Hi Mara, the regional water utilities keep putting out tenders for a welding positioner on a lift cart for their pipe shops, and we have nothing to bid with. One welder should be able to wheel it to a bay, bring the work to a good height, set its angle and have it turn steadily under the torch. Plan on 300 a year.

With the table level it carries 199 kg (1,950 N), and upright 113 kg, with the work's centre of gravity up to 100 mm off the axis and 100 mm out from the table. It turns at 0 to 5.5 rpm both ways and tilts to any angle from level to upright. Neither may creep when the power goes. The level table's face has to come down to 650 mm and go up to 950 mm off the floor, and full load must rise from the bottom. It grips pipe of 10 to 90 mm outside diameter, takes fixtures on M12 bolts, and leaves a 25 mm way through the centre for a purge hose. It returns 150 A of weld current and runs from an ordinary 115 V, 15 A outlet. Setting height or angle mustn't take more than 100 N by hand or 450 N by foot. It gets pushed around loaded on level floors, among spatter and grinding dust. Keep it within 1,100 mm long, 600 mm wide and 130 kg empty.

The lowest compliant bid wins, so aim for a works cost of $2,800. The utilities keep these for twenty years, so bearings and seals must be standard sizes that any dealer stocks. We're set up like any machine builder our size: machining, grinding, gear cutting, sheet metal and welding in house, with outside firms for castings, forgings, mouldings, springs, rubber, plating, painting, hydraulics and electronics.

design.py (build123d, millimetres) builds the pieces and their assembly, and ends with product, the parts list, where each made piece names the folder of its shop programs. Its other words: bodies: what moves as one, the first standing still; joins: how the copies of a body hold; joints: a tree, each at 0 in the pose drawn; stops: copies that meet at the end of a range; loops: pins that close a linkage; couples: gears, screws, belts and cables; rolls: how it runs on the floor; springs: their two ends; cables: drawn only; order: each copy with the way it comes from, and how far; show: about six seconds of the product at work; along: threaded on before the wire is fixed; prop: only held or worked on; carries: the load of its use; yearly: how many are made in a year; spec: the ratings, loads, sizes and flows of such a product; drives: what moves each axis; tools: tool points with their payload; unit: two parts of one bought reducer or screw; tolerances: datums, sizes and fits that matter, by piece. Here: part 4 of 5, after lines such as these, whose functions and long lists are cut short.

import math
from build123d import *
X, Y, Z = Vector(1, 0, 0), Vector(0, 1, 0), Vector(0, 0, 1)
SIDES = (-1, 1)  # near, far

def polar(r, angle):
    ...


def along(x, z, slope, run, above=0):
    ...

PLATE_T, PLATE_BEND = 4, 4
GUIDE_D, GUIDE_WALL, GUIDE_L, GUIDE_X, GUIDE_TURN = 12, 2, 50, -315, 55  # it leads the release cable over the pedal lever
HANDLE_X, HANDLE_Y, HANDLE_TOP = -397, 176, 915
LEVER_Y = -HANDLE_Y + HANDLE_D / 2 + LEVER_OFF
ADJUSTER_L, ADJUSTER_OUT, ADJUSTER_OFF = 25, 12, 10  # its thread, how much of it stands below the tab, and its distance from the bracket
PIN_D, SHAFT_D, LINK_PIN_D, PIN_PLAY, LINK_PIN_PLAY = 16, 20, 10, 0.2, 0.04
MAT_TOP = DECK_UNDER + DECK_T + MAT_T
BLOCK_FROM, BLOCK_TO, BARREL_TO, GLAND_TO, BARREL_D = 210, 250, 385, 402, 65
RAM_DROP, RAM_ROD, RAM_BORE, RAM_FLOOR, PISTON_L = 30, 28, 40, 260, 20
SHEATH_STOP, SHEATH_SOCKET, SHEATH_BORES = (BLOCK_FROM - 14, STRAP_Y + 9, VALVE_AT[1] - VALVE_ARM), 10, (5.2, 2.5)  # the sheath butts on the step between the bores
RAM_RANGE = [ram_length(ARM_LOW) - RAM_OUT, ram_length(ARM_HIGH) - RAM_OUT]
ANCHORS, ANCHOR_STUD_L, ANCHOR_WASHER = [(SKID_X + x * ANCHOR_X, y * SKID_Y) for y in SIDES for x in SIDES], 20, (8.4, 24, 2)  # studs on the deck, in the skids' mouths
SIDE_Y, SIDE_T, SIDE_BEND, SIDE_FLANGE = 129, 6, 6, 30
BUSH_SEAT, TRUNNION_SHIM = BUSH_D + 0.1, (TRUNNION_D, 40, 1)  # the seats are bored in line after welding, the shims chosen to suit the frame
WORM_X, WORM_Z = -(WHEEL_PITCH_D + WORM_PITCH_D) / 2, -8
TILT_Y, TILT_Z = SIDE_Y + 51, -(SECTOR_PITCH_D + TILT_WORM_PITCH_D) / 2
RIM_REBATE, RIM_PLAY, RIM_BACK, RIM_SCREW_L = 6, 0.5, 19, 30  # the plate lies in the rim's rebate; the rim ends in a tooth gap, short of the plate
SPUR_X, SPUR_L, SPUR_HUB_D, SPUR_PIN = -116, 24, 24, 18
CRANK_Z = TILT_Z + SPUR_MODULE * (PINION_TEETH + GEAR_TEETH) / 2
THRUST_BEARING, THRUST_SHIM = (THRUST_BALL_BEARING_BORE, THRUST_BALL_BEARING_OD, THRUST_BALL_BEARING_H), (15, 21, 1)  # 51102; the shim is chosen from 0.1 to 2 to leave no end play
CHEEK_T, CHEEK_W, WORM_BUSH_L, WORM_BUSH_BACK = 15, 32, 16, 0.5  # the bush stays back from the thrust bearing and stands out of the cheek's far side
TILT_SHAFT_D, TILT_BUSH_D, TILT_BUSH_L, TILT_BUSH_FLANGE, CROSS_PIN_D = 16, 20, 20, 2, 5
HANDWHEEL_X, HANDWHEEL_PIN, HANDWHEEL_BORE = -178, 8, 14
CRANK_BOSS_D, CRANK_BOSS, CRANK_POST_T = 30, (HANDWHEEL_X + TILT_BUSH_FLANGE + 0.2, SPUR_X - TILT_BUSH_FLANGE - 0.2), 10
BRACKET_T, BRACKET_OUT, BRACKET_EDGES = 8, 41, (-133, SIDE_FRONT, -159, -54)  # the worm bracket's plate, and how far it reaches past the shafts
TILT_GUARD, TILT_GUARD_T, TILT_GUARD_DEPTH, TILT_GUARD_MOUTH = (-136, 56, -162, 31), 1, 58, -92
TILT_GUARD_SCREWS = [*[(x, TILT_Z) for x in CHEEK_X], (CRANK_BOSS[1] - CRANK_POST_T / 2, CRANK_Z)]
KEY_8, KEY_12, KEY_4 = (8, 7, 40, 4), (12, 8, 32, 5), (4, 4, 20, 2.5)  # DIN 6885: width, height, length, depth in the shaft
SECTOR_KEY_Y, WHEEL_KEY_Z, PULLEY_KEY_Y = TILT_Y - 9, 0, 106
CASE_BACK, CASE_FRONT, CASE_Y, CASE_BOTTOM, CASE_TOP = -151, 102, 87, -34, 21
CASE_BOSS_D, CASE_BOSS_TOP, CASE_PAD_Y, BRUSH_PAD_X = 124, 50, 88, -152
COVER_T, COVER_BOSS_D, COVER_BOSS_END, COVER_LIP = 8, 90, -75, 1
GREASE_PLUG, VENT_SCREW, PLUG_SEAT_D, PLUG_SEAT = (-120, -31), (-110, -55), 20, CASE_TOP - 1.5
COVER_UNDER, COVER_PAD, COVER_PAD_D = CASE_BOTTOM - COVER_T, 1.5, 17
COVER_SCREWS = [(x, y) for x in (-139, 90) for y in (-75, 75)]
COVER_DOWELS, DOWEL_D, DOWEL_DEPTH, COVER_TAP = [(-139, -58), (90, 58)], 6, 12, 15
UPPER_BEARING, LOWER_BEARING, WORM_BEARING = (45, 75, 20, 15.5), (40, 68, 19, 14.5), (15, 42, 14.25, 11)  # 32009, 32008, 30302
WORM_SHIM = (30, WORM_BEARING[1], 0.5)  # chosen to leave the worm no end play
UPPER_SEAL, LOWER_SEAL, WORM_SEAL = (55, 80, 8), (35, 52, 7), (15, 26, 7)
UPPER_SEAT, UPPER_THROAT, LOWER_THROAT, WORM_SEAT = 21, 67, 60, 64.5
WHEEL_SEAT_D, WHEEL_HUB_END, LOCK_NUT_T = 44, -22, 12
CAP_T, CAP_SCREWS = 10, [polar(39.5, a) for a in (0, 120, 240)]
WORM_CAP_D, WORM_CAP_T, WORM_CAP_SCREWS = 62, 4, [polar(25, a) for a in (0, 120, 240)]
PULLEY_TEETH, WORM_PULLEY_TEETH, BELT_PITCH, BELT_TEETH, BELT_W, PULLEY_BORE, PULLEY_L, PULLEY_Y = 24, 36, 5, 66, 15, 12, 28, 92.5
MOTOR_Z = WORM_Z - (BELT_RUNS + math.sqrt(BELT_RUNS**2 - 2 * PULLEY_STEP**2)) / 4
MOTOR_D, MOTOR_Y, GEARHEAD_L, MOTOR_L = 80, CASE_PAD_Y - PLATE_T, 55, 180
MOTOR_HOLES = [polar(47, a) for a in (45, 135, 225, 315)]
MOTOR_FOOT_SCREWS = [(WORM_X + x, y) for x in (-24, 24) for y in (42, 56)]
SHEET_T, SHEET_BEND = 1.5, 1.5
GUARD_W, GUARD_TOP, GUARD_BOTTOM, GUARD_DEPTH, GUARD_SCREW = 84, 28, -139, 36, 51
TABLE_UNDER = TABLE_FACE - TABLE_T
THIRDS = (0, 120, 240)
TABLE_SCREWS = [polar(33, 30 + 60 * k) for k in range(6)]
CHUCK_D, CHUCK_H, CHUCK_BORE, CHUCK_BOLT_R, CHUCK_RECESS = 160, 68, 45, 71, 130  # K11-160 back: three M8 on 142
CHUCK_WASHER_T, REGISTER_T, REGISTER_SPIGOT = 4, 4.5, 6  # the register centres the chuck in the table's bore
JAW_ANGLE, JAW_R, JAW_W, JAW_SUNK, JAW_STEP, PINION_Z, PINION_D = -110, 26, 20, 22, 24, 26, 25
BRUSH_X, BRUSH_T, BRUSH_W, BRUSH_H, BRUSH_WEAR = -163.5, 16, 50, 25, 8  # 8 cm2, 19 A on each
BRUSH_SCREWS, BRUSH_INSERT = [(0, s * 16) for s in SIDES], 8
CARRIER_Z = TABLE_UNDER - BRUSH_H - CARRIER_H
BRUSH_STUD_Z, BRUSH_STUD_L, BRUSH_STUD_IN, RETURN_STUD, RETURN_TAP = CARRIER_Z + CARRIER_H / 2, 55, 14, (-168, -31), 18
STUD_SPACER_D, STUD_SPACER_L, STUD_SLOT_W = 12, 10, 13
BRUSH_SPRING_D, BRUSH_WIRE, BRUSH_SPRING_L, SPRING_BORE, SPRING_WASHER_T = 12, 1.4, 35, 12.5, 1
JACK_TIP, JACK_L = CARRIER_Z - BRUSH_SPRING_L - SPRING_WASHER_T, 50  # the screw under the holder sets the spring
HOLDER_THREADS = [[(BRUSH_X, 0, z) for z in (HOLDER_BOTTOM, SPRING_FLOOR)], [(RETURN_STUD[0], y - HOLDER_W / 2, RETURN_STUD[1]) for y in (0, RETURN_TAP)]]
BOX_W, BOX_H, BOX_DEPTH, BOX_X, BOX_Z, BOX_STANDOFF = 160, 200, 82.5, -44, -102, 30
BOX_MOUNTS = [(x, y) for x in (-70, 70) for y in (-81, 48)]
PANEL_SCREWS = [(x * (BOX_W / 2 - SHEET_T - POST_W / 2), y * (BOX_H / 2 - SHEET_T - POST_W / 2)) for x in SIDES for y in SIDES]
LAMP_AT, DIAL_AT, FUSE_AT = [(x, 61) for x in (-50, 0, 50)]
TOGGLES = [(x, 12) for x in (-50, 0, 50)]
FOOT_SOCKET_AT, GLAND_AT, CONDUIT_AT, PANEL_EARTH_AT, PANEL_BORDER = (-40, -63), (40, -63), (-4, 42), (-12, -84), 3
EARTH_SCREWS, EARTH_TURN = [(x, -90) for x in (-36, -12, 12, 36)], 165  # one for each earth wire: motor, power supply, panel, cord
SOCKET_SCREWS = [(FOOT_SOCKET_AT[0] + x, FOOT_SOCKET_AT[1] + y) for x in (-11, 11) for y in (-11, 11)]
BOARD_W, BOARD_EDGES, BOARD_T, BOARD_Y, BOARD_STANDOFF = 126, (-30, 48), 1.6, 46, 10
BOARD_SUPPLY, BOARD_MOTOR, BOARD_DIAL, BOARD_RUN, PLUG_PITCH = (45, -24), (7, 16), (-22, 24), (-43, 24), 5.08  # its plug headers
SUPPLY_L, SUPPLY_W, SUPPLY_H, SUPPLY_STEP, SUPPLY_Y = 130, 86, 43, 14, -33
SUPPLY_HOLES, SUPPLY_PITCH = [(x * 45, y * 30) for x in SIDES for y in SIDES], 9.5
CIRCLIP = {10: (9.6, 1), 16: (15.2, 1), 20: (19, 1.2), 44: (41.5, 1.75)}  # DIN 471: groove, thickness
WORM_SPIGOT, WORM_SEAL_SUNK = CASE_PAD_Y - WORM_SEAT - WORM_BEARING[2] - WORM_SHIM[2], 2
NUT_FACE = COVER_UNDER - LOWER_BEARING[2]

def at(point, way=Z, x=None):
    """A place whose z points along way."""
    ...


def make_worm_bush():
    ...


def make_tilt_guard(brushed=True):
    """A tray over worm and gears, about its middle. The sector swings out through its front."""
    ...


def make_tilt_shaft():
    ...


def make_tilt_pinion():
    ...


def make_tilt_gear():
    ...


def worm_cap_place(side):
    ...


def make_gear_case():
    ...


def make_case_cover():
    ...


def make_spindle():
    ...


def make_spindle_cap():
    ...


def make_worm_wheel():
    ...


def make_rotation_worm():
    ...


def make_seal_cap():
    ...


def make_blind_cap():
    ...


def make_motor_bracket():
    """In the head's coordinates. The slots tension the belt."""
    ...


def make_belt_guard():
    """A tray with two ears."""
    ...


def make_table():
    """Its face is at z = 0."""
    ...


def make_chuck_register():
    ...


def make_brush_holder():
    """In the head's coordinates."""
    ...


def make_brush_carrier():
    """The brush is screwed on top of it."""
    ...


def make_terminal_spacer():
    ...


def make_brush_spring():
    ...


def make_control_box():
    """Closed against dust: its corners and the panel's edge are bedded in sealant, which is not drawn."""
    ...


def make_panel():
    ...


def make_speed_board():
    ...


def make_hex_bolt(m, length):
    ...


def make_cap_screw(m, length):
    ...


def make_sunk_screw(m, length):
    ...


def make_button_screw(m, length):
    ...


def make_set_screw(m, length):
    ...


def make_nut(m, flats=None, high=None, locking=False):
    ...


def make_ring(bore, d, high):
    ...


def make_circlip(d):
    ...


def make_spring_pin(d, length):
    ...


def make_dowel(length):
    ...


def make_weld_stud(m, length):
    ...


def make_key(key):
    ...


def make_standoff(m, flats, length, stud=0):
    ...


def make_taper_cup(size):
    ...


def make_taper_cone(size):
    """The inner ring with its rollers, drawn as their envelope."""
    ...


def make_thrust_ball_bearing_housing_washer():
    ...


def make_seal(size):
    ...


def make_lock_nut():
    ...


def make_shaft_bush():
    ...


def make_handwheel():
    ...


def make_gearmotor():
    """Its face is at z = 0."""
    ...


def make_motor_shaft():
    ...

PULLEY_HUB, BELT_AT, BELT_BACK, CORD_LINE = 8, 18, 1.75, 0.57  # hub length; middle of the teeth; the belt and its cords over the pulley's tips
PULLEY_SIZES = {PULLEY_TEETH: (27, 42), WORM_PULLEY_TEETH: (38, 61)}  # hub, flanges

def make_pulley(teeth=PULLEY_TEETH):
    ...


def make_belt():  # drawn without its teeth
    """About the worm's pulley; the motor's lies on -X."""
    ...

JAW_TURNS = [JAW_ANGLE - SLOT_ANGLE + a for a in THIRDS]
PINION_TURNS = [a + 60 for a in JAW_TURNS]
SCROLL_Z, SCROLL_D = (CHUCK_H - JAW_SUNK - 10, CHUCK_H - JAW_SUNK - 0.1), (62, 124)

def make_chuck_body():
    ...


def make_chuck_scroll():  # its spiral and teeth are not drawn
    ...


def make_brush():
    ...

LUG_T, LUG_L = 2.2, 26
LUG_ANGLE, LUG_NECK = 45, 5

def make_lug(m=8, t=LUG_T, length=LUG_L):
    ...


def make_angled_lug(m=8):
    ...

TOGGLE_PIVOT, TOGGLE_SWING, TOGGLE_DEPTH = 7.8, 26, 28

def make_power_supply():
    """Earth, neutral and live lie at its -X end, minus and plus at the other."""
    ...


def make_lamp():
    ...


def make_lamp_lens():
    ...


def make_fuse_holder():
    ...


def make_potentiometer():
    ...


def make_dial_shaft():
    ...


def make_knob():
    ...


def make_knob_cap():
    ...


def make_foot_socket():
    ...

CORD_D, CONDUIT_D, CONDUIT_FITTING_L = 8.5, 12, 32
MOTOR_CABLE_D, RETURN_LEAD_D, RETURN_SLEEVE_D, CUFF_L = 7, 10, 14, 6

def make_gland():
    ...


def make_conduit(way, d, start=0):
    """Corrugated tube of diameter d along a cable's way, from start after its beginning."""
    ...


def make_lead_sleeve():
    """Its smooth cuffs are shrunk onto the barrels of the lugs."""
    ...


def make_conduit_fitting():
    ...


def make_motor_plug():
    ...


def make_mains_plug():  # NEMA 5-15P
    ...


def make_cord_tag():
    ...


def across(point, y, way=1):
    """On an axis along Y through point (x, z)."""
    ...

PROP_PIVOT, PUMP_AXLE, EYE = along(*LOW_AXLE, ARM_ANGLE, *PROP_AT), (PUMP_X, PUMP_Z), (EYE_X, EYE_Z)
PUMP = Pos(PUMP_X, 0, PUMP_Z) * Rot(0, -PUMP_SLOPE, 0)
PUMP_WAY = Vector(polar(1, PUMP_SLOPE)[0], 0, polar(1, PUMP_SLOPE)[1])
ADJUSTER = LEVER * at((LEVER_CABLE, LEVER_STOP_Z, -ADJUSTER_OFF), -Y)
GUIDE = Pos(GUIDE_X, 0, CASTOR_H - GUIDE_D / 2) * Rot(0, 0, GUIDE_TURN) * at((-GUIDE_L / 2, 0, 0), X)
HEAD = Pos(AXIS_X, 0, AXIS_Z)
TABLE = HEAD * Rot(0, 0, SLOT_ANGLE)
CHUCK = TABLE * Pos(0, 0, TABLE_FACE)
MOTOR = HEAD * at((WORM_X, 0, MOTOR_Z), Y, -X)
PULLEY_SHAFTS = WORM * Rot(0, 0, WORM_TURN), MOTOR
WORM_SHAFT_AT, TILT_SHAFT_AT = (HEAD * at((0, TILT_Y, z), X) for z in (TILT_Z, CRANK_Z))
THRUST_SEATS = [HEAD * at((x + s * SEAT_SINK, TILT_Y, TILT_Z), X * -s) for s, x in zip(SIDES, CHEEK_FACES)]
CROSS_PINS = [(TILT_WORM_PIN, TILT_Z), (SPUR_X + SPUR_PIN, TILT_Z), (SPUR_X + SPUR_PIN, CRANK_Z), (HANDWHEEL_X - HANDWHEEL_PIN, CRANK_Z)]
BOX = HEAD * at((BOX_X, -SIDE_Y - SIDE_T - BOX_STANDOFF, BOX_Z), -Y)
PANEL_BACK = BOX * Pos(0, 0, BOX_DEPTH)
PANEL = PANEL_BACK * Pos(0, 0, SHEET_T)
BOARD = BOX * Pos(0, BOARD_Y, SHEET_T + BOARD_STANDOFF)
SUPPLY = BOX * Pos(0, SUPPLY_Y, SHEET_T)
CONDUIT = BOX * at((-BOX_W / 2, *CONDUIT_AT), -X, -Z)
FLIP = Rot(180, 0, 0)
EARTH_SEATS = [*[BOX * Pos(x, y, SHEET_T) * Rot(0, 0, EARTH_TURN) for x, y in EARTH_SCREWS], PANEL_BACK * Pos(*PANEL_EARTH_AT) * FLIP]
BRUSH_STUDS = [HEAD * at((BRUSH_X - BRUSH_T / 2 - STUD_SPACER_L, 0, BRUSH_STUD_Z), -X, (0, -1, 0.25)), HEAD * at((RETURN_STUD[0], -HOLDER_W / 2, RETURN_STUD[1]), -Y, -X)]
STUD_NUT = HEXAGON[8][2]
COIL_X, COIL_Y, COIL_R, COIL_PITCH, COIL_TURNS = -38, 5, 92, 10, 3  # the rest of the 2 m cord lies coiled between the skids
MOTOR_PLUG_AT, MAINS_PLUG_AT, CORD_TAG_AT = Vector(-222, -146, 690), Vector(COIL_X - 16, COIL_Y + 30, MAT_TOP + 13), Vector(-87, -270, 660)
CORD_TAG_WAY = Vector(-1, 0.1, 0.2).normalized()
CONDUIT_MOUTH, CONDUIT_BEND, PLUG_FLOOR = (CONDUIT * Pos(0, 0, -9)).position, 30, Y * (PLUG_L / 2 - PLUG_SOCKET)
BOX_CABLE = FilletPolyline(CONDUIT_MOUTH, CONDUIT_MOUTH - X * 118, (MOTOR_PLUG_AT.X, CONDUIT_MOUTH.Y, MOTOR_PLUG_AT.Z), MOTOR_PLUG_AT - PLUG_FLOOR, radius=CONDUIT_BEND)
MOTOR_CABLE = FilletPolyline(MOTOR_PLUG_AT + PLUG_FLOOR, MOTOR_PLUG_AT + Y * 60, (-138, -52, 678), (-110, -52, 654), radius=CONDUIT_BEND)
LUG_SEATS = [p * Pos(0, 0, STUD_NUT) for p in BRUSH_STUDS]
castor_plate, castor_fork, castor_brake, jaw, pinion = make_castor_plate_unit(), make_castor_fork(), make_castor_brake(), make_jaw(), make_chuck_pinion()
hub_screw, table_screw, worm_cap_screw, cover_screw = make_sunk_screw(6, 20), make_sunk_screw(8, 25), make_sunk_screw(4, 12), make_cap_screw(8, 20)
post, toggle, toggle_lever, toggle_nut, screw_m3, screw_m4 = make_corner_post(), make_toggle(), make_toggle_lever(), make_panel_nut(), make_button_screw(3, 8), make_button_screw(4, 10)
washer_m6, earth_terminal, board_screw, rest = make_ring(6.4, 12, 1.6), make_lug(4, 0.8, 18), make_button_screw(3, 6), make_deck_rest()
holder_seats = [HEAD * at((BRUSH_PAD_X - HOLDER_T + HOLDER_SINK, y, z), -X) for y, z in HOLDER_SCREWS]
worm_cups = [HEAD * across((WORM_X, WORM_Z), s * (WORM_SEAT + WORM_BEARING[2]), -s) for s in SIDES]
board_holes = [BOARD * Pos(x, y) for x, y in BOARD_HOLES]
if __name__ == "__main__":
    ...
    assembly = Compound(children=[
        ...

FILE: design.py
        *[p * make_thrust_ball_bearing_housing_washer() for p in THRUST_SEATS],  # Thrust bearing housing washer
        *[p * FLIP * Pos(0, 0, WORM_BUSH_BACK) * make_worm_bush() for p in THRUST_SEATS],  # Worm bush
        WORM_SHAFT_AT * Pos(0, 0, SPUR_X) * make_tilt_gear(),  # Tilt gear-1
        TILT_SHAFT_AT * Pos(0, 0, SPUR_X) * make_tilt_pinion(),  # Tilt pinion-1
        TILT_SHAFT_AT * make_tilt_shaft(),  # Tilt shaft-1
        *[HEAD * at((x, TILT_Y, CRANK_Z), X * -s) * make_shaft_bush() for s, x in zip(SIDES, CRANK_BOSS)],  # Shaft bush
        HEAD * at((HANDWHEEL_X, TILT_Y, CRANK_Z), -X) * make_handwheel(),  # Handwheel-1
        *[HEAD * across(p, TILT_Y + 12) * make_spring_pin(CROSS_PIN_D, 24) for p in CROSS_PINS],  # Cross pin
        HEAD * at((sum(TILT_GUARD[:2]) / 2, TILT_Y + BRACKET_OUT + TILT_GUARD_T, sum(TILT_GUARD[2:]) / 2), -Y) * make_tilt_guard(),  # Tilt guard-1
        *[HEAD * across(p, TILT_Y + BRACKET_OUT + TILT_GUARD_T) * make_button_screw(5, 10) for p in TILT_GUARD_SCREWS],  # Tilt guard screw
        # head; it is packed with grease, and its cover and caps are bedded in flange sealant, which is not drawn
        HEAD * make_gear_case(),  # Gear case-1
        HEAD * Pos(*GREASE_PLUG, PLUG_SEAT) * make_hex_bolt(6, 8),  # Grease plug-1
        HEAD * Pos(*VENT_SCREW, CASE_TOP) * make_set_screw(8, 8),  # Vent screw, thread lock-1
        HEAD * make_case_cover(),  # Case cover-1
        *[HEAD * Pos(x, y, COVER_UNDER + COVER_PAD) * make_dowel(16) for x, y in COVER_DOWELS],  # Cover dowel
        *[HEAD * Pos(x, y, COVER_UNDER) * FLIP * cover_screw for x, y in COVER_SCREWS],  # Cover screw
        HEAD * Pos(0, 0, UPPER_SEAT) * make_taper_cup(UPPER_BEARING),  # Upper bearing outer ring-1
        HEAD * Pos(0, 0, UPPER_SEAT) * make_taper_cone(UPPER_BEARING),  # Upper bearing inner ring-1
        HEAD * Pos(0, 0, COVER_UNDER) * FLIP * make_taper_cup(LOWER_BEARING),  # Lower bearing outer ring-1
        HEAD * Pos(0, 0, COVER_UNDER) * FLIP * make_taper_cone(LOWER_BEARING),  # Lower bearing inner ring-1
        HEAD * Pos(0, 0, CASE_BOSS_TOP - UPPER_SEAL[2]) * make_seal(UPPER_SEAL),  # Upper seal-1
        TABLE * make_spindle(),  # Spindle-1
        TABLE * Pos(WHEEL_SEAT_D / 2 - KEY_12[3], 0, WHEEL_KEY_Z) * make_key(KEY_12),  # Wheel key-1
        TABLE * Pos(0, 0, WORM_Z) * make_worm_wheel(),  # Worm wheel-1
        TABLE * Pos(0, 0, WHEEL_HUB_END - 1.8) * make_circlip(WHEEL_SEAT_D),  # Wheel circlip-1
        TABLE * Pos(0, 0, NUT_FACE - LOCK_NUT_T) * make_lock_nut(),  # Spindle nut-1
        HEAD * Pos(0, 0, COVER_BOSS_END) * FLIP * make_spindle_cap(),  # Spindle cap-1
        HEAD * Pos(0, 0, COVER_BOSS_END - 1) * FLIP * make_seal(LOWER_SEAL),  # Lower seal-1
        *[HEAD * Pos(x, y, COVER_BOSS_END - CAP_T) * FLIP * make_cap_screw(4, 16) for x, y in CAP_SCREWS],  # Spindle cap screw
        PULLEY_SHAFTS[0] * make_rotation_worm(),  # Rotation worm-1
        *[p * make_taper_cup(WORM_BEARING) for p in worm_cups],  # Worm bearing outer ring
        *[p * make_taper_cone(WORM_BEARING) for p in worm_cups],  # Worm bearing inner ring
        *[p * FLIP * make_ring(*WORM_SHIM) for p in worm_cups],  # Worm shim
        HEAD * worm_cap_place(-1) * make_blind_cap(),  # Blind cap-1
        HEAD * worm_cap_place(1) * make_seal_cap(),  # Seal cap-1
        HEAD * worm_cap_place(1) * Pos(0, 0, WORM_SEAL_SUNK - WORM_SPIGOT) * make_seal(WORM_SEAL),  # Worm seal-1
        *[HEAD * worm_cap_place(s) * Pos(x, y, WORM_CAP_T) * worm_cap_screw for s in SIDES for x, y in WORM_CAP_SCREWS],  # Worm cap screw
        HEAD * make_motor_bracket(),  # Motor bracket-1
        *[HEAD * Pos(x, y, COVER_UNDER - PLATE_T) * FLIP * make_cap_screw(6, 12) for x, y in MOTOR_FOOT_SCREWS],  # Bracket screw, thread lock
        MOTOR * Pos(0, 0, MOTOR_Y) * make_gearmotor(),  # Gearmotor-1
        MOTOR * Pos(0, 0, MOTOR_Y) * make_motor_shaft(),  # Gearmotor shaft-1
        *[MOTOR * Pos(x, y, CASE_PAD_Y) * make_cap_screw(5, 12) for x, y in MOTOR_HOLES],  # Motor screw
        *[p * Pos(PULLEY_BORE / 2 - KEY_4[3], 0, PULLEY_KEY_Y) * make_key(KEY_4) for p in PULLEY_SHAFTS],  # Pulley key
        PULLEY_SHAFTS[0] * Pos(0, 0, PULLEY_Y) * make_pulley(WORM_PULLEY_TEETH),  # Worm pulley-1
        PULLEY_SHAFTS[1] * Pos(0, 0, PULLEY_Y) * make_pulley(),  # Pulley-1
        *[p * at((0, PULLEY_BORE / 2 + 5.99, PULLEY_Y + PULLEY_HUB / 2), Y) * make_set_screw(5, 6) for p in PULLEY_SHAFTS],  # Pulley set screw, thread lock
        HEAD * at((WORM_X, PULLEY_Y + BELT_AT, WORM_Z), Y, Z) * make_belt(),  # Timing belt-1
        HEAD * at((WORM_X, CASE_PAD_Y + GUARD_DEPTH, (GUARD_TOP + GUARD_BOTTOM) / 2), -Y, Z) * make_belt_guard(),  # Belt guard-1
        *[HEAD * across((WORM_X + s * GUARD_SCREW, MOTOR_Z), CASE_PAD_Y + SHEET_T) * make_button_screw(4, 6) for s in SIDES],  # Guard screw
        # weld return
        HEAD * make_brush_holder(),  # Brush holder-1
        *[p * washer_m6 for p in holder_seats],  # Holder washer
        *[p * Pos(0, 0, 1.6) * make_cap_screw(6, 30) for p in holder_seats],  # Holder screw
        HEAD * Pos(BRUSH_X, 0, JACK_TIP - JACK_L) * FLIP * make_set_screw(8, JACK_L),  # Jack screw-1
        HEAD * Pos(BRUSH_X, 0, JACK_TIP) * make_ring(4.3, BRUSH_SPRING_D, SPRING_WASHER_T),  # Spring seat-1
        HEAD * Pos(BRUSH_X, 0, CARRIER_Z - BRUSH_SPRING_L) * make_brush_spring(),  # Brush spring-1
        HEAD * Pos(BRUSH_X, 0, CARRIER_Z) * make_brush_carrier(),  # Brush carrier-1
        HEAD * Pos(BRUSH_X, 0, TABLE_UNDER - BRUSH_H) * make_brush(),  # Brush-1
        *[HEAD * Pos(BRUSH_X + x, y, CARRIER_Z) * FLIP * make_sunk_screw(4, 30) for x, y in BRUSH_SCREWS],  # Brush screw
        BRUSH_STUDS[0] * Pos(0, 0, -STUD_SPACER_L) * make_terminal_spacer(),  # Terminal spacer-1
        *[p * make_nut(8) for p in BRUSH_STUDS],  # Terminal nut
        LUG_SEATS[0] * make_lug(),  # Cable lug-1
        LUG_SEATS[1] * make_angled_lug(),  # Angled lug-1
        BRUSH_STUDS[0] * Pos(0, 0, STUD_NUT + LUG_T) * make_nut(8),  # Terminal nut-3
        BRUSH_STUDS[0] * Pos(0, 0, BRUSH_STUD_L - BRUSH_STUD_IN - STUD_SPACER_L) * make_set_screw(8, BRUSH_STUD_L),  # Brush terminal-1
        BRUSH_STUDS[1] * Pos(0, 0, STUD_NUT + LUG_T) * make_hex_bolt(8, 25),  # Return terminal-1
        Pos() * make_lead_sleeve(),  # Lead sleeve-1
        # table and chuck
        CHUCK * make_table(),  # Table-1
        *[CHUCK * Pos(x, y) * table_screw for x, y in TABLE_SCREWS],  # Table screw
        CHUCK * make_chuck_register(),  # Chuck register-1
        CHUCK * make_chuck_body(),  # Chuck body-1
        CHUCK * Pos(0, 0, SCROLL_Z[0]) * make_chuck_scroll(),  # Chuck scroll-1
        *[CHUCK * Rot(0, 0, a) * at((0, 0, PINION_Z), X) * pinion for a in PINION_TURNS],  # Chuck pinion
        *[CHUCK * Rot(0, 0, a) * Pos(JAW_R, 0, CHUCK_H) * jaw for a in JAW_TURNS],  # Chuck jaw
        *[TABLE * Pos(*polar(CHUCK_BOLT_R, a), TABLE_UNDER) * FLIP * make_ring(8.4, 23, CHUCK_WASHER_T) for a in THIRDS],  # Chuck washer
        *[TABLE * Pos(*polar(CHUCK_BOLT_R, a), TABLE_UNDER - CHUCK_WASHER_T) * FLIP * make_hex_bolt(8, 30) for a in THIRDS],  # Chuck bolt
        # control box
        *[BOX * Pos(x, y, -BOX_STANDOFF) * make_standoff(6, 10, BOX_STANDOFF, SIDE_T) for x, y in BOX_MOUNTS],  # Box standoff
        BOX * make_control_box(),  # Control box-1
        *[PANEL_BACK * Pos(x, y) * post for x, y in PANEL_SCREWS],  # Corner post
        *[BOX * Pos(x, y, SHEET_T) * make_button_screw(6, 10) for x, y in BOX_MOUNTS],  # Box screw
        *[h * Pos(0, 0, -BOARD_STANDOFF) * make_standoff(3, 5.5, BOARD_STANDOFF) for h in board_holes],  # Board standoff
        BOARD * make_speed_board(),  # Speed board-1
        *[h * Pos(0, 0, -BOARD_STANDOFF - SHEET_T) * FLIP * board_screw for h in board_holes],  # Board screw
        *[h * Pos(0, 0, BOARD_T) * board_screw for h in board_holes],  # Board screw
        SUPPLY * make_power_supply(),  # Power supply-1
        *[SUPPLY * Pos(x, y, -SHEET_T) * FLIP * make_button_screw(3, 5) for x, y in SUPPLY_HOLES],  # Supply screw
        *[BOX * Pos(x, y) * FLIP * screw_m4 for x, y in EARTH_SCREWS],  # Earth screw
        PANEL_BACK * Pos(*PANEL_EARTH_AT) * FLIP * make_weld_stud(4, 8),  # Earth stud-1
        *[p * make_ring(4.3, 8, 0.5) for p in EARTH_SEATS],  # Earth lock washer
        *[p * Pos(0, 0, 0.5) * earth_terminal for p in EARTH_SEATS],  # Earth terminal
        *[p * Pos(0, 0, 1.3) * make_nut(4) for p in EARTH_SEATS],  # Earth nut
        CONDUIT * make_conduit_fitting(),  # Conduit fitting-1
        CONDUIT * Pos(0, 0, -SHEET_T) * FLIP * make_nut(20, 26, 5),  # Conduit nut-1
        PANEL_BACK * make_panel(),  # Panel-1
        *[PANEL * Pos(x, y) * make_ring(4.3, 9, 0.8) for x, y in PANEL_SCREWS],  # Panel washer
        *[PANEL * Pos(x, y, 0.8) * screw_m4 for x, y in PANEL_SCREWS],  # Panel screw
        PANEL_BACK * Pos(*TOGGLES[0]) * toggle,  # Power switch-1
        PANEL_BACK * Pos(*TOGGLES[1]) * toggle,  # Remote switch-1
        PANEL_BACK * Pos(*TOGGLES[2]) * toggle,  # Direction switch-1
        PANEL_BACK * Pos(*TOGGLES[0], TOGGLE_PIVOT) * Rot(TOGGLE_SWING / 2, 0, 0) * toggle_lever,  # Power lever-1
        PANEL_BACK * Pos(*TOGGLES[1], TOGGLE_PIVOT) * Rot(TOGGLE_SWING / 2, 0, 0) * toggle_lever,  # Remote lever-1
        PANEL_BACK * Pos(*TOGGLES[2], TOGGLE_PIVOT) * Rot(TOGGLE_SWING / 2, 0, 0) * toggle_lever,  # Direction lever-1
        *[PANEL * Pos(*p) * toggle_nut for p in TOGGLES],  # Switch nut
        PANEL * Pos(*LAMP_AT) * make_lamp(),  # Power lamp-1
        PANEL * Pos(*LAMP_AT, 5) * make_lamp_lens(),  # Lamp lens-1
        PANEL_BACK * Pos(*LAMP_AT) * FLIP * make_nut(16, 19, 2.5),  # Lamp nut-1
        PANEL * Pos(*FUSE_AT) * make_fuse_holder(),  # Fuse holder-1
        PANEL_BACK * Pos(*FUSE_AT) * FLIP * make_nut(12, 14, 2.5),  # Fuse holder nut-1
        PANEL_BACK * Pos(*DIAL_AT) * make_potentiometer(),  # Potentiometer-1

        PANEL_BACK * Pos(*DIAL_AT) * make_dial_shaft(),  # Potentiometer shaft-1
        PANEL * Pos(*DIAL_AT) * make_nut(8, 11, 2.5),  # Potentiometer nut-1
        PANEL * Pos(*DIAL_AT, 1) * make_knob(),  # Speed knob-1
        PANEL * Pos(*DIAL_AT, 23) * make_knob_cap(),  # Knob cap-1
        PANEL * Pos(*FOOT_SOCKET_AT) * make_foot_socket(),  # Foot switch socket-1
        *[PANEL * Pos(x, y, 3) * screw_m3 for x, y in SOCKET_SCREWS],  # Socket screw
        *[PANEL_BACK * Pos(x, y) * FLIP * make_nut(3, 5.5, 2.4) for x, y in SOCKET_SCREWS],  # Socket nut
        PANEL * Pos(*GLAND_AT) * make_gland(),  # Cord gland-1
        PANEL_BACK * Pos(*GLAND_AT) * FLIP * make_nut(16, 22, 5),  # Gland nut-1
        at(MOTOR_PLUG_AT, Y, Z) * make_motor_plug(),  # Motor plug-1
        Pos() * make_conduit(BOX_CABLE, CONDUIT_D, 20),  # Box conduit-1
        Pos() * make_conduit(MOTOR_CABLE, CONDUIT_D),  # Motor conduit-1
        at(MAINS_PLUG_AT, X) * make_mains_plug(),  # Mains plug-1
        at(CORD_TAG_AT, CORD_TAG_WAY, Y.cross(CORD_TAG_WAY) * -1) * make_cord_tag(),  # Cord tag-1
    ])


# ================================================================ the product
def n(name, *which):
    """Names of copies: n("Pin", 3) is Pin-1 to Pin-3, n("Pin", 3, 4) is Pin-3 and Pin-4."""
    first, last = which if len(which) == 2 else (1, *which) if which else (1, 1)
    return [f"{name}-{k}" for k in range(first, last + 1)]


def one(*names):
    return [f"{name}-1" for name in names]


def xyz(place, *point):
    return [round(v, 3) for v in (place * Pos(*point or (0, 0, 0))).position]


def way_of(place, *way):
    return [round(v, 6) for v in (place * Pos(*way or (0, 0, 1))).position - place.position]


def made(material, finish, *names, **more):
    return {name: {"folder": name.lower().replace(" ", "_"), "material": material, "finish": finish, **more} for name in names}


def bought(name, finish=None, grams=None, material=None, threads=None, **more):
    return {"bought": name, **{k: v for k, v in dict(finish=finish, grams=grams, material=material, threads=threads).items() if v}, **more}


def thread(male, d, pitch, start, end):
    return {"male": male, "d": d, "pitch": pitch, "from": list(start), "to": list(end)}


def axial(male, d, pitch, z0, z1):
    return [thread(male, d, pitch, (0, 0, z0), (0, 0, z1))]


def hinge(name, on, moves, point, axis, **more):
    return {"name": name, "type": "hinge", "on": on, "moves": moves, "at": list(point), "axis": list(axis), **more}


def slide(name, on, moves, point, axis, **more):
    return {**hinge(name, on, moves, point, axis, **more), "type": "slide"}


def on_y(point, y=0):
    return [point[0], y, point[1]]


def joined(how, first, *others):
    return [[first, other, how] for group in others for other in ([group] if isinstance(group, str) else group)]


def put(copies, way=None, travel=None, **more):
    step = {"put": [copies] if isinstance(copies, str) else copies, **more}
    return step if way is None else {**step, "from": list(way), "travel": travel}


def both(name, way=1, travel=60, first=1, each=1):
    """The near and the far copies of a piece: way 1 from outside, -1 from inside."""
    return [put(n(name, first + k * each, first + k * each + each - 1), Y * (s * way), travel) for k, s in enumerate(SIDES)]


def group(name, *steps_):
    return {"group": name, "steps": list(steps_)}


def cable(d, finish, *through):
    return {"d": d, "finish": finish, "through": [[body, list(point), list(way)] for body, point, way in through]}


def laid_on(body, way):
    count = round(way.length / 12)
    return [(body, xyz(Pos(way @ (k / count))), way_of(Pos(), *(way % (k / count)))) for k in range(count + 1)]


def wire(colour, start, end, *bends):
    """A wire in the control box's coordinates. Each end is a point and the way that it leaves its terminal."""
    points = [Vector(p) for p in (start[0], *bends, end[0])]
    runs = [(b - a).normalized() for a, b in zip(points, points[1:])]
    ways = [Vector(start[1]), *[a + b for a, b in zip(runs, runs[1:])], -Vector(end[1])]
    return cable(2, f"{colour} plastic", *[("deck", xyz(BOX, *point), way_of(BOX, *way.normalized())) for point, way in zip(points, ways)])


def loop_to(colour, start, end):
    a, b = Vector(start[0]), Vector(end[0])
    run = Vector(b.X - a.X, b.Y - a.Y).normalized() * 8
    return wire(colour, start, end, a + run - Z * 6.5, b - run - Z * 6.5)


def toggle_tab(k, column, row):
    return (TOGGLES[k][0] + 5.25 * column, TOGGLES[k][1] + 9.5 * row, BOX_DEPTH - TOGGLE_DEPTH), -Z


def board_pin(header, k, high=10):
    return (header[0] + k * PLUG_PITCH, header[1] + BOARD_Y, SHEET_T + BOARD_STANDOFF + BOARD_T + high), Z


def supply_pin(side, k):
    return (side * (SUPPLY_L - SUPPLY_STEP) / 2, SUPPLY_Y + k * SUPPLY_PITCH, SHEET_T + 19), Z


CART, BLACK, GREY, ZINC, STEEL = "#47443f paint", "black paint", "#8f8f8d paint", "zinc steel", "steel"
S235, S355, C45, ALLOY, FREE_CUTTING = "mild steel S235", "structural steel S355", "steel C45", "alloy steel 42CrMo4", "free-cutting steel 11SMnPb30"
CASTOR_UNIT = "swivel castor with total brake that locks wheel and swivel, 100 x 32 PU, plate 107 x 84, 150 kg"
WHEEL_UNIT = "wheel 100 x 32 PU with spanner sleeve, bore 10, 150 kg"
PUMP_UNIT = "hydraulic pump and ram actuator for a 300 kg lift table, bore 40, stroke 94, plunger 15, relief at 230 bar, with check, relief and release valves"
MOTOR_UNIT = "permanent-magnet DC gear motor 48 V 190 W 3700 rpm 5 A, 0.75 ohm, 9:1 gearhead, 4 N m rated and 10 permissible, suppressed"
CHUCK_UNIT = "three-jaw scroll chuck K11-160: bevel pinions turn the scroll, which drives the rack under each jaw"
UPPER_UNIT, LOWER_UNIT = "taper roller bearing 32009, 45 x 75 x 20", "taper roller bearing 32008, 40 x 68 x 19"
WORM_UNIT, THRUST_UNIT = "taper roller bearing 30302, 15 x 42 x 14.25", "thrust ball bearing 51102, 15 x 28 x 9"
POT_UNIT, LAMP_UNIT = "rotary potentiometer 24 mm, 5k linear, knurled shaft 6 x 20, M8", "panel indicator lamp 16 mm, LED, 115 V AC, red"
KNOB_UNIT = "control knob for shaft 6 mm knurled, 28 x 23, skirt 37, black with an aluminium cap"
SWITCH_UNITS = {name: f"bat-handle toggle switch, 12 mm bush, {kind}, 10 A 250 V" for name, kind in {"Power": "DPST on-off", "Remote": "SPDT on-on", "Direction": "SPDT on-off-on"}.items()}
SIDE_NAMES = ("near", "far")
TILT_POINT, PANEL_WAY = xyz(HEAD), -Y
FUSE_TABS = [((FUSE_AT[0] + 3 * s, FUSE_AT[1], BOX_DEPTH + SHEET_T - 36), X * s) for s in SIDES]
LAMP_TABS = [((LAMP_AT[0] + 3 * s, LAMP_AT[1], BOX_DEPTH + SHEET_T - 36), -Z) for s in SIDES]
SHEATH = [("base", xyz(ADJUSTER, 0, 0, ADJUSTER_OUT + 2), -Z), ("base", xyz(ADJUSTER, 0, 0, ADJUSTER_OUT + 14), -Z), ("base", (HANDLE_X, LEVER_Y - 10, 660), -Z), ("base", (HANDLE_X - 6, LEVER_Y - 9, 380), (-0.1, 0, -1)),
          ("base", (-466, -112, 208), (-0.15, 0.5, -1)), ("base", (-450, -66, 130), (0.9, 0.35, -0.5)), ("base", (-385, -52, 122), (1, 0.15, 0)),
          *[("base", xyz(GUIDE, 0, 0, run), way_of(GUIDE)) for run in (0, GUIDE_L)], ("base", (-252, 58, 100), (1, 0.2, -0.6)), ("base", (-170, 60, 56), (1, -0.05, -0.3)),
          *[("cylinder", xyz(PUMP * Pos(SHEATH_STOP), -run, 0, 0), PUMP_WAY) for run in (2 * SHEATH_SOCKET, 0)]]
COIL = [("deck", Vector(COIL_X, COIL_Y, MAT_TOP + CORD_D / 2) + Vector(*polar(COIL_R - COIL_PITCH * a / 360, 180 - a)), Vector(*polar(1, 90 - a))) for a in range(0, 360 * COIL_TURNS + 1, 45)]
EARTH_TABS = [((*along(x, y, EARTH_TURN, 18), SHEET_T + 3), polar(1, EARTH_TURN)) for x, y in EARTH_SCREWS]
PANEL_EARTH_TAB = (PANEL_EARTH_AT[0] + 18, PANEL_EARTH_AT[1], BOX_DEPTH - 3), X
GLAND_IN, CONDUIT_IN = ((*GLAND_AT, BOX_DEPTH + SHEET_T - 8), -Z), (xyz(BOX.inverse(), *CONDUIT_MOUTH), X)

FRAME = [*n("Skid", 2), *n("Tie", 2), *n("Anchor stud", 4), *n("Anchor washer", 4), *n("Anchor nut", 4), *one("Near side plate", "Far side plate"), *n("Trunnion hub", 2), *n("Hub screw", 6), *n("Trunnion bush", 2),
         *one("Worm bracket", "Crank post", "Crank boss", "Tilt stop", "Tilt guard"), *n("Worm cheek", 2), *n("Worm bracket washer", 4), *n("Worm bracket screw", 4), *n("Worm bracket dowel", 2),
         *n("Shaft bush", 2), *n("Worm bush", 2), *n("Thrust bearing housing washer", 2), *n("Tilt guard screw", 3)]
CONTROLS = [*n("Box standoff", 4), *n("Corner post", 4), *n("Box screw", 4), *n("Board standoff", 4), *n("Board screw", 8), *n("Supply screw", 4), *n("Panel screw", 4), *n("Switch nut", 3), *n("Socket screw", 4), *n("Socket nut", 4),
            *n("Panel washer", 4), *n("Earth screw", 4), *n("Earth terminal", 5), *n("Earth lock washer", 5), *n("Earth nut", 5),
            *one("Control box", "Power supply", "Speed board", "Earth stud", "Conduit fitting", "Conduit nut", "Panel", "Power switch", "Remote switch", "Direction switch", "Power lamp",
                 "Lamp lens", "Lamp nut", "Fuse holder", "Fuse holder nut", "Potentiometer", "Potentiometer nut", "Foot switch socket", "Cord gland", "Gland nut", "Motor plug", "Mains plug", "Cord tag",
                 "Box conduit", "Motor conduit")]

product = {
    "name": "Tilting welding positioner on a scissor lift cart",
    "yearly": 300,
    "pieces": {
        **made(S235, CART, "Wheel cheek", "Socket gusset", "Handle socket", "Arm brace", "Service prop", "Centre boss", "Cross tube", "Deck", "Deck track", "Deck rib", "Deck rest", "Pedal hub", "Cable guide"),
        # the S355 that is folded is the cold-forming grade S355MC
        **made(S355, CART, "Castor plate", "Axle plate", "Rail", "Rail stiffener", "Pump beam", "End plate", "Pump lug", "Outer arm", "Inner arm", "Arm doubler", "Lift bar", "Ram lug", "Pedal lever",
               "Pedal socket", "Pump link", "Beam gusset", "Pivot bracket", "Roller boss"),
        **made(S355, "chrome", "Handle", "Pedal"),
        **made(S235, "chrome", "Lever bracket"),
        **made(C45, ZINC, "Centre shaft", "Pivot pin", "Lower roller pin", "Upper roller pin"),
        **made(ALLOY, ZINC, "Pump pin", "Ram pin", "Link pin"),  # cut from quenched and tempered bar
        **made(FREE_CUTTING, ZINC, "Roller", "Prop sleeve", "End washer"),
        **made("rubber NBR", "#323234 rubber", "Mat"),
        **made(S235, BLACK, "Release lever", "Skid", "Tie", "Motor bracket"),
        **made(S355, BLACK, "Near side plate", "Far side plate", "Worm bracket", "Worm cheek", "Crank post", "Crank boss", "Tilt stop", "Sector plate", "Sector hub"),
        **made("steel DC01", BLACK, "Belt guard", "Tilt guard"),
        **made(FREE_CUTTING, "blackened steel", "Trunnion hub", "Spindle cap", "Seal cap", "Blind cap", "Chuck register"),
        **made(C45, "blackened steel", "Near trunnion", "Far trunnion", "Tilt shaft", "Worm shaft", "Tilt pinion", "Tilt gear"),
        **made(C45, STEEL, "Spindle", "Rotation worm"),
        **made(ALLOY, STEEL, "Tilt worm"),
        **made("phosphor bronze", "bronze", "Worm wheel", "Tilt sector"),
        **made("cast iron", GREY, "Gear case", "Case cover"),
        **made(S235, "#55524f steel", "Table"),
        **made("phenolic laminate", "black plastic", "Brush holder", threads=[thread(False, 8, 1.25, *ends) for ends in HOLDER_THREADS]),
        **made("brass C360", "brass", "Brush carrier", "Terminal spacer"),
        **made("stainless steel 304", "stainless steel", "Brush spring"),
        **made("steel DC01", "#a3a3a1 paint", "Control box", "Panel"),
        **made(S235, "#a3a3a1 paint", "Corner post"),
        **made("FR4", "green", "Speed board"),
        **{name: bought(size, ZINC) for name, size in {
            "Handle bolt": "ISO4017 M10x40", "Castor bolt": "ISO4017 M8x20", "Castor nut": "ISO7040 M8", "Axle bolt": "ISO4017 M10x65", "Axle nut": "ISO7040 M10", "Prop washer": "ISO7089 M10",
            "Prop bolt": "ISO4017 M10x35", "Prop nut": "ISO7040 M10", "Pedal bolt": "ISO4017 M6x35", "Pedal nut": "ISO7040 M6", "Adjuster nut": "ISO4032 M6", "Lever rivet": "RIVET 5x7", "Cover screw": "ISO4762 M8x20",
            "Trunnion screw, thread lock": "ISO4762 M10x16", "Holder washer": "ISO7089 M6", "Box screw": "ISO7380 M6x10", "Board screw": "ISO7380 M3x6", "Supply screw": "ISO7380 M3x5", "Earth screw": "ISO7380 M4x10", "Earth nut": "ISO4032 M4",
            "Panel screw": "ISO7380 M4x10", "Socket screw": "ISO7380 M3x8", "Socket nut": "ISO4032 M3", "Guard screw": "ISO7380 M4x6", "Cover dowel": "ISO2338 6x16",
            "Castor washer": "ISO7089 M8", "Anchor nut": "ISO7040 M8", "Panel washer": "ISO7089 M4", "Worm bracket washer": "ISO7089 M6", "Tilt guard screw": "ISO7380 M5x10",
            "Sector dowel": "ISO2338 6x20"}.items()},
        **{name: bought(size, "blackened steel") for name, size in {
            "Hub screw": "ISO10642 M6x20", "Table screw": "ISO10642 M8x25", "Worm cap screw": "ISO10642 M4x12", "Spindle cap screw": "ISO4762 M4x16", "Bracket screw, thread lock": "ISO4762 M6x12",
            "Motor screw": "ISO4762 M5x12", "Holder screw": "ISO4762 M6x30", "Chuck bolt": "ISO4017 M8x30", "Pulley set screw, thread lock": "ISO4026 M5x6", "Jack screw": "ISO4026 M8x50",
            "Worm bracket screw": "ISO4762 M6x16", "Sector screw": f"ISO4762 M6x{RIM_SCREW_L}", "Grease plug": "ISO4017 M6x8", "Vent screw, thread lock": "ISO4026 M8x8"}.items()},
        **{name: bought(size, "brass", material="brass") for name, size in {"Terminal nut": "ISO4032 M8", "Brush terminal": "ISO4026 M8x55", "Return terminal": "ISO4017 M8x25", "Brush screw": "ISO10642 M4x30"}.items()},
        **{name: bought(f"shaft circlip DIN 471 {d} x {CIRCLIP[d][1]}", "blackened spring steel", material="spring steel", flexible=True)
           for name, d in {"Link circlip": LINK_PIN_D, "Pin circlip": PIN_D, "Roller circlip": PIN_D, "Shaft circlip": SHAFT_D, "Wheel circlip": WHEEL_SEAT_D}.items()},
        **{name: bought(f"slotted spring pin ISO 8752 {size}", "blackened spring steel", material="spring steel") for name, size in {"Socket pin": "6 x 40", "Trunnion pin": "10 x 50", "Cross pin": "5 x 24", "Prop rest": "6 x 16", "Worm bracket dowel": "6 x 14"}.items()},
        **{name: bought("round-ended parallel key {} x {} x {} to DIN 6885".format(*key), STEEL, material=C45) for name, key in {"Sector key": KEY_8, "Wheel key": KEY_12, "Pulley key": KEY_4}.items()},
        **{name: bought("rotary shaft seal {} x {} x {}, type A, nbr".format(*size), "black rubber", material="rubber") for name, size in {"Upper seal": UPPER_SEAL, "Lower seal": LOWER_SEAL, "Worm seal": WORM_SEAL}.items()},
        **{name: bought("shim ring {} x {} x {}, steel, DIN 988".format(*size), STEEL, material="spring steel") for name, size in {"Trunnion shim": TRUNNION_SHIM, "Worm shim": WORM_SHIM, "Thrust shim": THRUST_SHIM}.items()},
        "Anchor stud": bought("weld stud M8 x 20, ISO 13918 PT, steel 4.8, copper plated", "copper", 8, STEEL, axial(True, 8, 1.25, 0, ANCHOR_STUD_L)),
        "Anchor washer": bought("large washer ISO 7093 M8, 8.4 x 24 x 2", ZINC, 6, STEEL),
        "Spring seat": bought("large washer ISO 7093 M4, 4.3 x 12 x 1", ZINC, 0.8, STEEL),
        "Castor top plate": bought(CASTOR_UNIT, ZINC, 330, "zinc steel"),
        "Castor fork": bought(CASTOR_UNIT, ZINC, 400, "zinc steel"),
        "Castor wheel": bought(CASTOR_UNIT, "black rubber", 230, "polyurethane on nylon"),
        "Castor brake": bought(CASTOR_UNIT, ZINC, 45, "zinc steel"),
        "Wheel": bought(WHEEL_UNIT, "black rubber", 230, "polyurethane on nylon"),
        "Wheel sleeve": bought(WHEEL_UNIT, ZINC, 30, "zinc steel"),
        "Pump body": bought(PUMP_UNIT, CART, 4200, STEEL),
        "Ram": bought(PUMP_UNIT, "#6b6965 steel", 1100, STEEL),
        "Plunger": bought(PUMP_UNIT, CART, 230, STEEL),
        "Plunger spring": bought(PUMP_UNIT, "blackened spring steel", 99, "spring steel"),
        "Valve lever": bought(PUMP_UNIT, CART, 25, STEEL),
        "Handle nut": bought("hexagon weld nut DIN 929 M10, unplated", CART, 11, STEEL, axial(False, 10, 1.5, 0, 8)),
        "Cable adjuster": bought("Bowden cable adjuster M6 x 25, for a 5 mm sheath", ZINC, 6, STEEL, axial(True, 6, 1, 0, -ADJUSTER_L)),
        "Roller shim": bought("steel support washer 16 x 22 x 1.5 to DIN 988", STEEL, 2, "spring steel"),
        "Pedal grip": bought("rubber grip for 19 mm tube, 100 long", "black rubber", 60, "rubber"),
        "Shaft bush": bought("flanged sintered bronze bush 16 x 20 x 20, flange 24", "bronze", 17, "sintered bronze"),
        "Trunnion bush": bought("flanged sintered bronze bush 28 x 36 x 22, flange 44", "bronze", 73, "sintered bronze"),
        "Worm bush": bought("plain sintered bronze bush 15 x 19 x 16", "bronze", 11, "sintered bronze"),
        "Thrust bearing shaft washer": bought(THRUST_UNIT, "ground steel", 9.1, "bearing steel 100Cr6"),
        "Thrust bearing balls": bought(THRUST_UNIT, "bright steel", 6, "bearing steel 100Cr6"),
        "Thrust bearing housing washer": bought(THRUST_UNIT, "ground steel", 8.9, "bearing steel 100Cr6"),
        "Handwheel": bought("disc handwheel 125 with handle, bore 14", "black plastic", 290, "bakelite with a steel hub"),
        "Upper bearing outer ring": bought(UPPER_UNIT, "ground steel", 110, "bearing steel 100Cr6"),
        "Upper bearing inner ring": bought(UPPER_UNIT, "ground steel", 230, "bearing steel 100Cr6"),
        "Lower bearing outer ring": bought(LOWER_UNIT, "ground steel", 89, "bearing steel 100Cr6"),
        "Lower bearing inner ring": bought(LOWER_UNIT, "ground steel", 181, "bearing steel 100Cr6"),
        "Worm bearing outer ring": bought(WORM_UNIT, "ground steel", 31, "bearing steel 100Cr6"),
        "Worm bearing inner ring": bought(WORM_UNIT, "ground steel", 64, "bearing steel 100Cr6"),
        "Spindle nut": bought("self-locking bearing nut GUK M40 x 1.5, 58 x 12", STEEL, 95, STEEL, axial(False, LOWER_BEARING[0], 1.5, 0, LOCK_NUT_T)),
        "Gearmotor": bought(MOTOR_UNIT, BLACK, 3500, STEEL, [thread(False, 5, 0.8, (x, y, 0), (x, y, -12)) for x, y in MOTOR_HOLES]),
        "Gearmotor shaft": bought(MOTOR_UNIT, STEEL, 65, STEEL),
        **{name: bought(f"timing pulley HTD 5M, {teeth} teeth, 15 mm belt, bore 12, keyway", "aluminium", grams, "aluminium 6061",
                        [thread(False, 5, 0.8, (0, PULLEY_BORE / 2, PULLEY_HUB / 2), (0, PULLEY_SIZES[teeth][0] / 2, PULLEY_HUB / 2))])
           for name, teeth, grams in (("Pulley", PULLEY_TEETH, 59), ("Worm pulley", WORM_PULLEY_TEETH, 143))},
        "Timing belt": bought(f"timing belt HTD 5M, 5 mm pitch, 15 wide, endless, {BELT_TEETH * BELT_PITCH} long, {BELT_TEETH} teeth", "black rubber", 17, "rubber", flexible=True),
        "Brush": bought("copper-graphite earthing brush 16 x 50 x 25 with two M4 inserts, 150 A", "#3a302c", 100, "copper graphite",
                        [thread(False, 4, 0.7, (x, y, 0), (x, y, BRUSH_INSERT)) for x, y in BRUSH_SCREWS]),
        "Cable lug": bought("tubular cable lug 35 mm2, M8", "brass", 12, "brass"),
        "Angled lug": bought(f"tubular cable lug 35 mm2, M8, angled {LUG_ANGLE} degrees", "brass", 13, "brass"),
        "Chuck body": bought(CHUCK_UNIT, "ground steel", 7200, STEEL, [thread(False, 8, 1.25, (*polar(CHUCK_BOLT_R, a), 0), (*polar(CHUCK_BOLT_R, a), 17)) for a in THIRDS]),
        "Chuck scroll": bought(CHUCK_UNIT, "ground steel", 700, STEEL),
        "Chuck pinion": bought(CHUCK_UNIT, "ground steel", 100, STEEL),
        "Chuck jaw": bought(CHUCK_UNIT, "ground steel", 370, "hardened steel"),
        "Chuck washer": bought("hardened clamping washer DIN 6340 M8, 23 x 4", "blackened steel", 11, STEEL),
        "Box standoff": bought("male-female hexagon standoff M6 x 30 + 6, 10 across flats, steel", "blackened steel", 19, STEEL, axial(True, 6, 1, 0, -SIDE_T) + axial(False, 6, 1, BOX_STANDOFF, BOX_STANDOFF - 12)),
        "Board standoff": bought("brass hexagon pillar M3 x 10, tapped through", "brass", 1.7, "brass", axial(False, 3, 0.5, 0, BOARD_STANDOFF)),
        "Power supply": bought("switching power supply in a closed case 130 x 86 x 43, cooled through its base, 115 V AC in, 48 V DC 10.4 A 500 W out (320 W lasting), mains filter built in", "aluminium", 560, "aluminium",
                               [thread(False, 3, 0.5, (x, y, 0), (x, y, 4)) for x, y in SUPPLY_HOLES]),
        "Earth stud": bought("flangeless weld stud M4 x 8, coppered steel", "copper", 1, STEEL, axial(True, 4, 0.7, 0, 8)),
        "Earth lock washer": bought("serrated lock washer DIN 6798 A, 4.3 x 8 x 0.5", ZINC, 0.2, "spring steel"),
        "Earth terminal": bought("ring terminal M4, 1.5 mm2", "tinned", 1, "copper"),
        "Conduit fitting": bought("conduit gland M20 x 1.5 with clamp, for 12 mm conduit", "black plastic", 14, "pa6", axial(True, 20, 1.5, 0, -9)),
        "Conduit nut": bought("gland locknut M20 x 1.5", "black plastic", 2, "pa6", axial(False, 20, 1.5, 0, 5)),
        **{f"{k} switch": bought(unit, "nickel", 25, "thermoset plastic and brass", axial(True, 12, 1, 0.5, 12)) for k, unit in SWITCH_UNITS.items()},
        **{f"{k} lever": bought(unit, "chrome", 5, "brass") for k, unit in SWITCH_UNITS.items()},
        "Switch nut": bought("panel nut M12 x 1 with collar", "nickel", 2, "brass", axial(False, 12, 1, 0, 3.3)),
        "Power lamp": bought(LAMP_UNIT, "black plastic", 9, "pc", axial(True, 16, 1, 0, -28)),
        "Lamp lens": bought(LAMP_UNIT, "red plastic", 1, "pc"),
        "Lamp nut": bought("panel nut M16 x 1", "nickel", 2.4, "brass", axial(False, 16, 1, 0, 2.5)),
        "Fuse holder": bought("panel fuse holder M12 with a 5 A 250 V fuse", "black plastic", 8, "bakelite", axial(True, 12, 1, 0, -12)),
        "Fuse holder nut": bought("panel nut M12 x 1", "nickel", 1.5, "brass", axial(False, 12, 1, 0, 2.5)),
        "Potentiometer": bought(POT_UNIT, ZINC, 20, "zinc steel", axial(True, 8, 0.75, 1, 8)),
        "Potentiometer shaft": bought(POT_UNIT, "aluminium", 2.2, "aluminium"),
        "Potentiometer nut": bought("panel nut M8 x 0.75", "nickel", 1.5, "brass", axial(False, 8, 0.75, 0, 2.5)),
        "Speed knob": bought(KNOB_UNIT, "black plastic", 11, "ABS"),
        "Knob cap": bought(KNOB_UNIT, "aluminium", 0.8, "aluminium"),
        "Foot switch socket": bought("flanged circular socket, 2 pins, 250 V 5 A", "black plastic", 14, "pa6"),
        "Cord gland": bought("cable gland M16 x 1.5, cable 4.5 to 10 mm, nylon, IP68", "black plastic", 6.4, "pa6", axial(True, 16, 1.5, 0, -8)),
        "Gland nut": bought("gland locknut M16 x 1.5", "black plastic", 1.3, "pa6", axial(False, 16, 1.5, 0, 5)),
        "Motor plug": bought("keyed inline plug and socket, 3 poles, 250 V 10 A, with snap sockets for 12 mm conduit", "white plastic", 12, "pa6"),
        **{name: bought(f"corrugated conduit {CONDUIT_D} mm, pa6, cut to length", "black plastic", grams, "pa6", flexible=True) for name, grams in (("Box conduit", 6), ("Motor conduit", 5))},
        "Lead sleeve": bought(f"corrugated conduit {RETURN_SLEEVE_D} mm, pa6, cut to length, with heat-shrink cuffs", "black plastic", 8, "pa6", flexible=True),
        "Mains plug": bought("mains plug NEMA 5-15P, 125 V 15 A", "black plastic", 35, "pvc"),
        "Cord tag": bought("flag tag for a cord", "white plastic", 0.3, "pvc"),
    },
    "bodies": {
        "base": ["Castor plate-1"],
        **{f"{side} {body}": [f"{piece}-{k + 1}"] for k, side in enumerate(SIDE_NAMES) for body, piece in
           {"fork": "Castor fork", "castor wheel": "Castor wheel", "brake": "Castor brake", "wheel": "Wheel", "prop": "Service prop"}.items()},
        "release lever": ["Release lever-1"],
        "inner arms": [*n("Inner arm", 2), *n("Arm doubler", 2), *n("Centre boss", 2), *one("Lift bar", "Cross tube"), *n("Ram lug", 2), *n("Upper roller pin", 2), *n("Roller shim", 2), *n("Roller circlip", 3, 4), "Ram pin-1", "Pin circlip-6"],
        "outer arms": [*n("Outer arm", 2), *n("Prop sleeve", 2), *n("Prop washer", 2), *n("Prop bolt", 2), *n("Prop nut", 2), *n("Prop rest", 2), *n("Lower roller pin", 2), *n("Roller boss", 2), *n("Roller circlip", 2),
                       *n("Shaft circlip", 2), *one("Arm brace", "Centre shaft")],
        **{f"roller {k}": [f"Roller-{k}"] for k in range(1, 5)},
        "deck": [*one("Deck", "Mat"), *n("Deck track", 2), *n("Deck rib", 2), *n("Deck rest", 4), *n("Pivot bracket", 3, 4), *n("Pivot pin", 3, 4), *n("Pin circlip", 3, 4), *FRAME, *CONTROLS],
        "cylinder": [*one("Pump body", "Pump pin", "Plunger spring"), "Pin circlip-5"],
        "ram": ["Ram-1"],
        "plunger": ["Plunger-1"],
        "valve lever": ["Valve lever-1"],
        "pedal": one("Pedal lever", "Pedal hub", "Pedal socket", "Pedal", "Pedal grip", "Pedal bolt", "Pedal nut"),
        "links": [*n("Pump link", 2), *n("Link pin", 2), *n("Link circlip", 2)],
        "head": [*one("Gear case", "Case cover", "Near trunnion", "Far trunnion", "Sector key", "Sector hub", "Sector plate", "Tilt sector", "Upper bearing outer ring", "Lower bearing outer ring", "Upper seal", "Lower seal", "Worm seal",
                      "Spindle cap", "Blind cap", "Seal cap", "Motor bracket", "Gearmotor", "Timing belt", "Belt guard", "Brush holder", "Brush carrier", "Jack screw", "Spring seat", "Brush spring",
                      "Brush", "Terminal spacer", "Brush terminal", "Return terminal", "Lead sleeve", "Grease plug", "Vent screw, thread lock"),
                 *n("Trunnion shim", 2), *n("Sector screw", 4), *n("Sector dowel", 2), *n("Worm shim", 2), *n("Brush screw", 2),
                 *n("Trunnion pin", 2), *n("End washer", 2), *n("Trunnion screw, thread lock", 2), *n("Cover dowel", 2), *n("Cover screw", 4), *n("Spindle cap screw", 3), *n("Worm bearing outer ring", 2),
                 *n("Worm cap screw", 6), *n("Bracket screw, thread lock", 4), *n("Motor screw", 4), *n("Guard screw", 2), *n("Holder washer", 2), *n("Holder screw", 2), *n("Terminal nut", 3), *one("Cable lug", "Angled lug")],
        "tilt worm": [*one("Tilt worm", "Worm shaft", "Tilt gear", "Thrust shim"), *n("Thrust bearing shaft washer", 2), *n("Cross pin", 2)],
        **{f"thrust cage {k}": [f"Thrust bearing balls-{k}"] for k in (1, 2)},
        "handwheel": [*one("Handwheel", "Tilt shaft", "Tilt pinion"), *n("Cross pin", 3, 4)],
        "table": [*one("Table", "Spindle", "Wheel key", "Worm wheel", "Wheel circlip", "Spindle nut", "Upper bearing inner ring", "Lower bearing inner ring", "Chuck register", "Chuck body"),
                  *n("Table screw", 6), *n("Chuck washer", 3), *n("Chuck bolt", 3)],
        "worm": [*one("Rotation worm", "Worm pulley", "Pulley key", "Pulley set screw, thread lock"), *n("Worm bearing inner ring", 2)],
        "motor shaft": ["Gearmotor shaft-1", "Pulley-1", "Pulley key-2", "Pulley set screw, thread lock-2"],
        "scroll": ["Chuck scroll-1"],
        **{f"pinion {k}": [f"Chuck pinion-{k}"] for k in (1, 2, 3)},
        **{f"jaw {k}": [f"Chuck jaw-{k}"] for k in (1, 2, 3)},
        **{f"{k.lower()} lever": [f"{k} lever-1"] for k in SWITCH_UNITS},
        "dial": one("Potentiometer shaft", "Speed knob", "Knob cap"),
    },
    "joins": [
        # MIG fillet welds; the lever bracket and the control box's posts are TIG welded, the earth and anchor studs are stud welded
        *joined("weld", "Castor plate-1", n("Rail", 2), n("Pump lug", 2), "End plate-1", "Pump beam-1", "Cable guide-1"),
        *joined("weld", "Axle plate-1", n("Rail", 2), n("Wheel cheek", 4), n("Pivot bracket", 2), "End plate-2"),
        *joined("weld", "Pump beam-1", n("Pump lug", 2)),
        *[j for k in (1, 2) for j in joined("weld", f"Beam gusset-{k}", one("Pump beam", "Castor plate"), f"Rail stiffener-{k}")],
        *[j for k in (1, 2) for j in joined("weld", f"Rail-{k}", f"Rail stiffener-{k}", n("End plate", 2))],
        *joined("weld", "End plate-1", n("Socket gusset", 4)),
        *[j for k in (1, 2) for j in joined("weld", f"Handle socket-{k}", n("Socket gusset", 2 * k - 1, 2 * k), f"Handle nut-{k}") + joined("press", f"Handle socket-{k}", f"Socket pin-{k}")],
        *joined("weld", "Handle-1", "Lever bracket-1"),
        *joined("weld", "Arm brace-1", n("Outer arm", 2)),
        *[j for k in (1, 2) for j in ([f"Outer arm-{k}", f"Roller boss-{k}", "weld"], [f"Roller boss-{k}", f"Lower roller pin-{k}", "press"], [f"Outer arm-{k}", f"Prop rest-{k}", "press"])],
        *[j for k in (1, 2) for j in joined("weld", f"Inner arm-{k}", one("Lift bar", "Cross tube"), f"Arm doubler-{k}", f"Centre boss-{k}")],
        *joined("weld", "Lift bar-1", n("Ram lug", 2)),
        *[[f"{arm} arm-{k}", f"{pin} roller pin-{k}", "press"] for k in (1, 2) for arm, pin in (("Outer", "Lower"), ("Inner", "Upper"))],
        *joined("weld", "Deck-1", n("Deck track", 2), n("Deck rib", 2), n("Pivot bracket", 3, 4), n("Anchor stud", 4)),
        *[j for k in (1, 2) for j in joined("weld", f"Deck rib-{k}", n("Deck rest", 2 * k - 1, 2 * k))],
        *joined("glue", "Deck-1", "Mat-1"),
        *joined("weld", "Pedal lever-1", "Pedal hub-1", "Pedal socket-1"),
        *joined("press", "Pedal-1", "Pedal grip-1"),
        *[j for k in (1, 2) for j in joined("weld", f"Skid-{k}", n("Tie", 2))],
        *joined("weld", "Near side plate-1", "Skid-1"),
        *joined("weld", "Far side plate-1", "Skid-2"),
        *joined("weld", "Worm bracket-1", n("Worm cheek", 2), one("Crank post", "Tilt stop")),
        ["Crank post-1", "Crank boss-1", "weld"], ["Sector plate-1", "Sector hub-1", "weld"],
        *[j for plate in one("Worm bracket", "Far side plate") for j in joined("press", plate, n("Worm bracket dowel", 2))],
        *joined("press", "Sector plate-1", n("Sector dowel", 2)),
        *[[f"Worm cheek-{k}", f"Worm bush-{k}", "press"] for k in (1, 2)],
        *[[f"Trunnion hub-{k}", f"Trunnion bush-{k}", "press"] for k in (1, 2)],
        *joined("press", "Crank boss-1", n("Shaft bush", 2)),
        *joined("press", "Gear case-1", n("Trunnion pin", 2), n("Cover dowel", 2), "Upper bearing outer ring-1", "Upper seal-1"),
        *joined("press", "Case cover-1", "Lower bearing outer ring-1"),
        *joined("press", "Spindle-1", "Upper bearing inner ring-1", "Lower bearing inner ring-1"),
        *joined("press", "Rotation worm-1", n("Worm bearing inner ring", 2)),
        *joined("press", "Worm shaft-1", n("Cross pin", 2)),
        *joined("press", "Tilt shaft-1", n("Cross pin", 3, 4)),
        ["Spindle cap-1", "Lower seal-1", "press"], ["Seal cap-1", "Worm seal-1", "press"],
        ["Power lamp-1", "Lamp lens-1", "press"],  # the lens comes fixed in the lamp
        ["Potentiometer shaft-1", "Speed knob-1", "press"], ["Mains plug-1", "Mat-1", "rests"],
        ["Conduit fitting-1", "Box conduit-1", "clamp"], *joined("snap", "Motor plug-1", one("Box conduit", "Motor conduit")), *joined("press", "Lead sleeve-1", one("Cable lug", "Angled lug")),
        *joined("weld", "Control box-1", n("Corner post", 4)),
        *joined("weld", "Panel-1", "Earth stud-1"),
    ],
    "joints": [
        # 92 mm of ram lift the deck from 245 to 722 in 49 strokes; the unit's check valve holds it. Full load at the bottom asks 26 kN of the ram with friction, 207 bar, and 370 N of the foot.
        # Loaded, the cart is moved with its deck down on its rests, and raised on a level floor only, with the castors' brakes set.
        slide("lift", "cylinder", "ram", xyz(PUMP, GLAND_TO, 0, -RAM_DROP), PUMP_WAY, range=RAM_RANGE, holds_by=one("Pump body", "Ram")),
        hinge("cylinder pivot", "base", "cylinder", on_y(PUMP_AXLE), -Y),
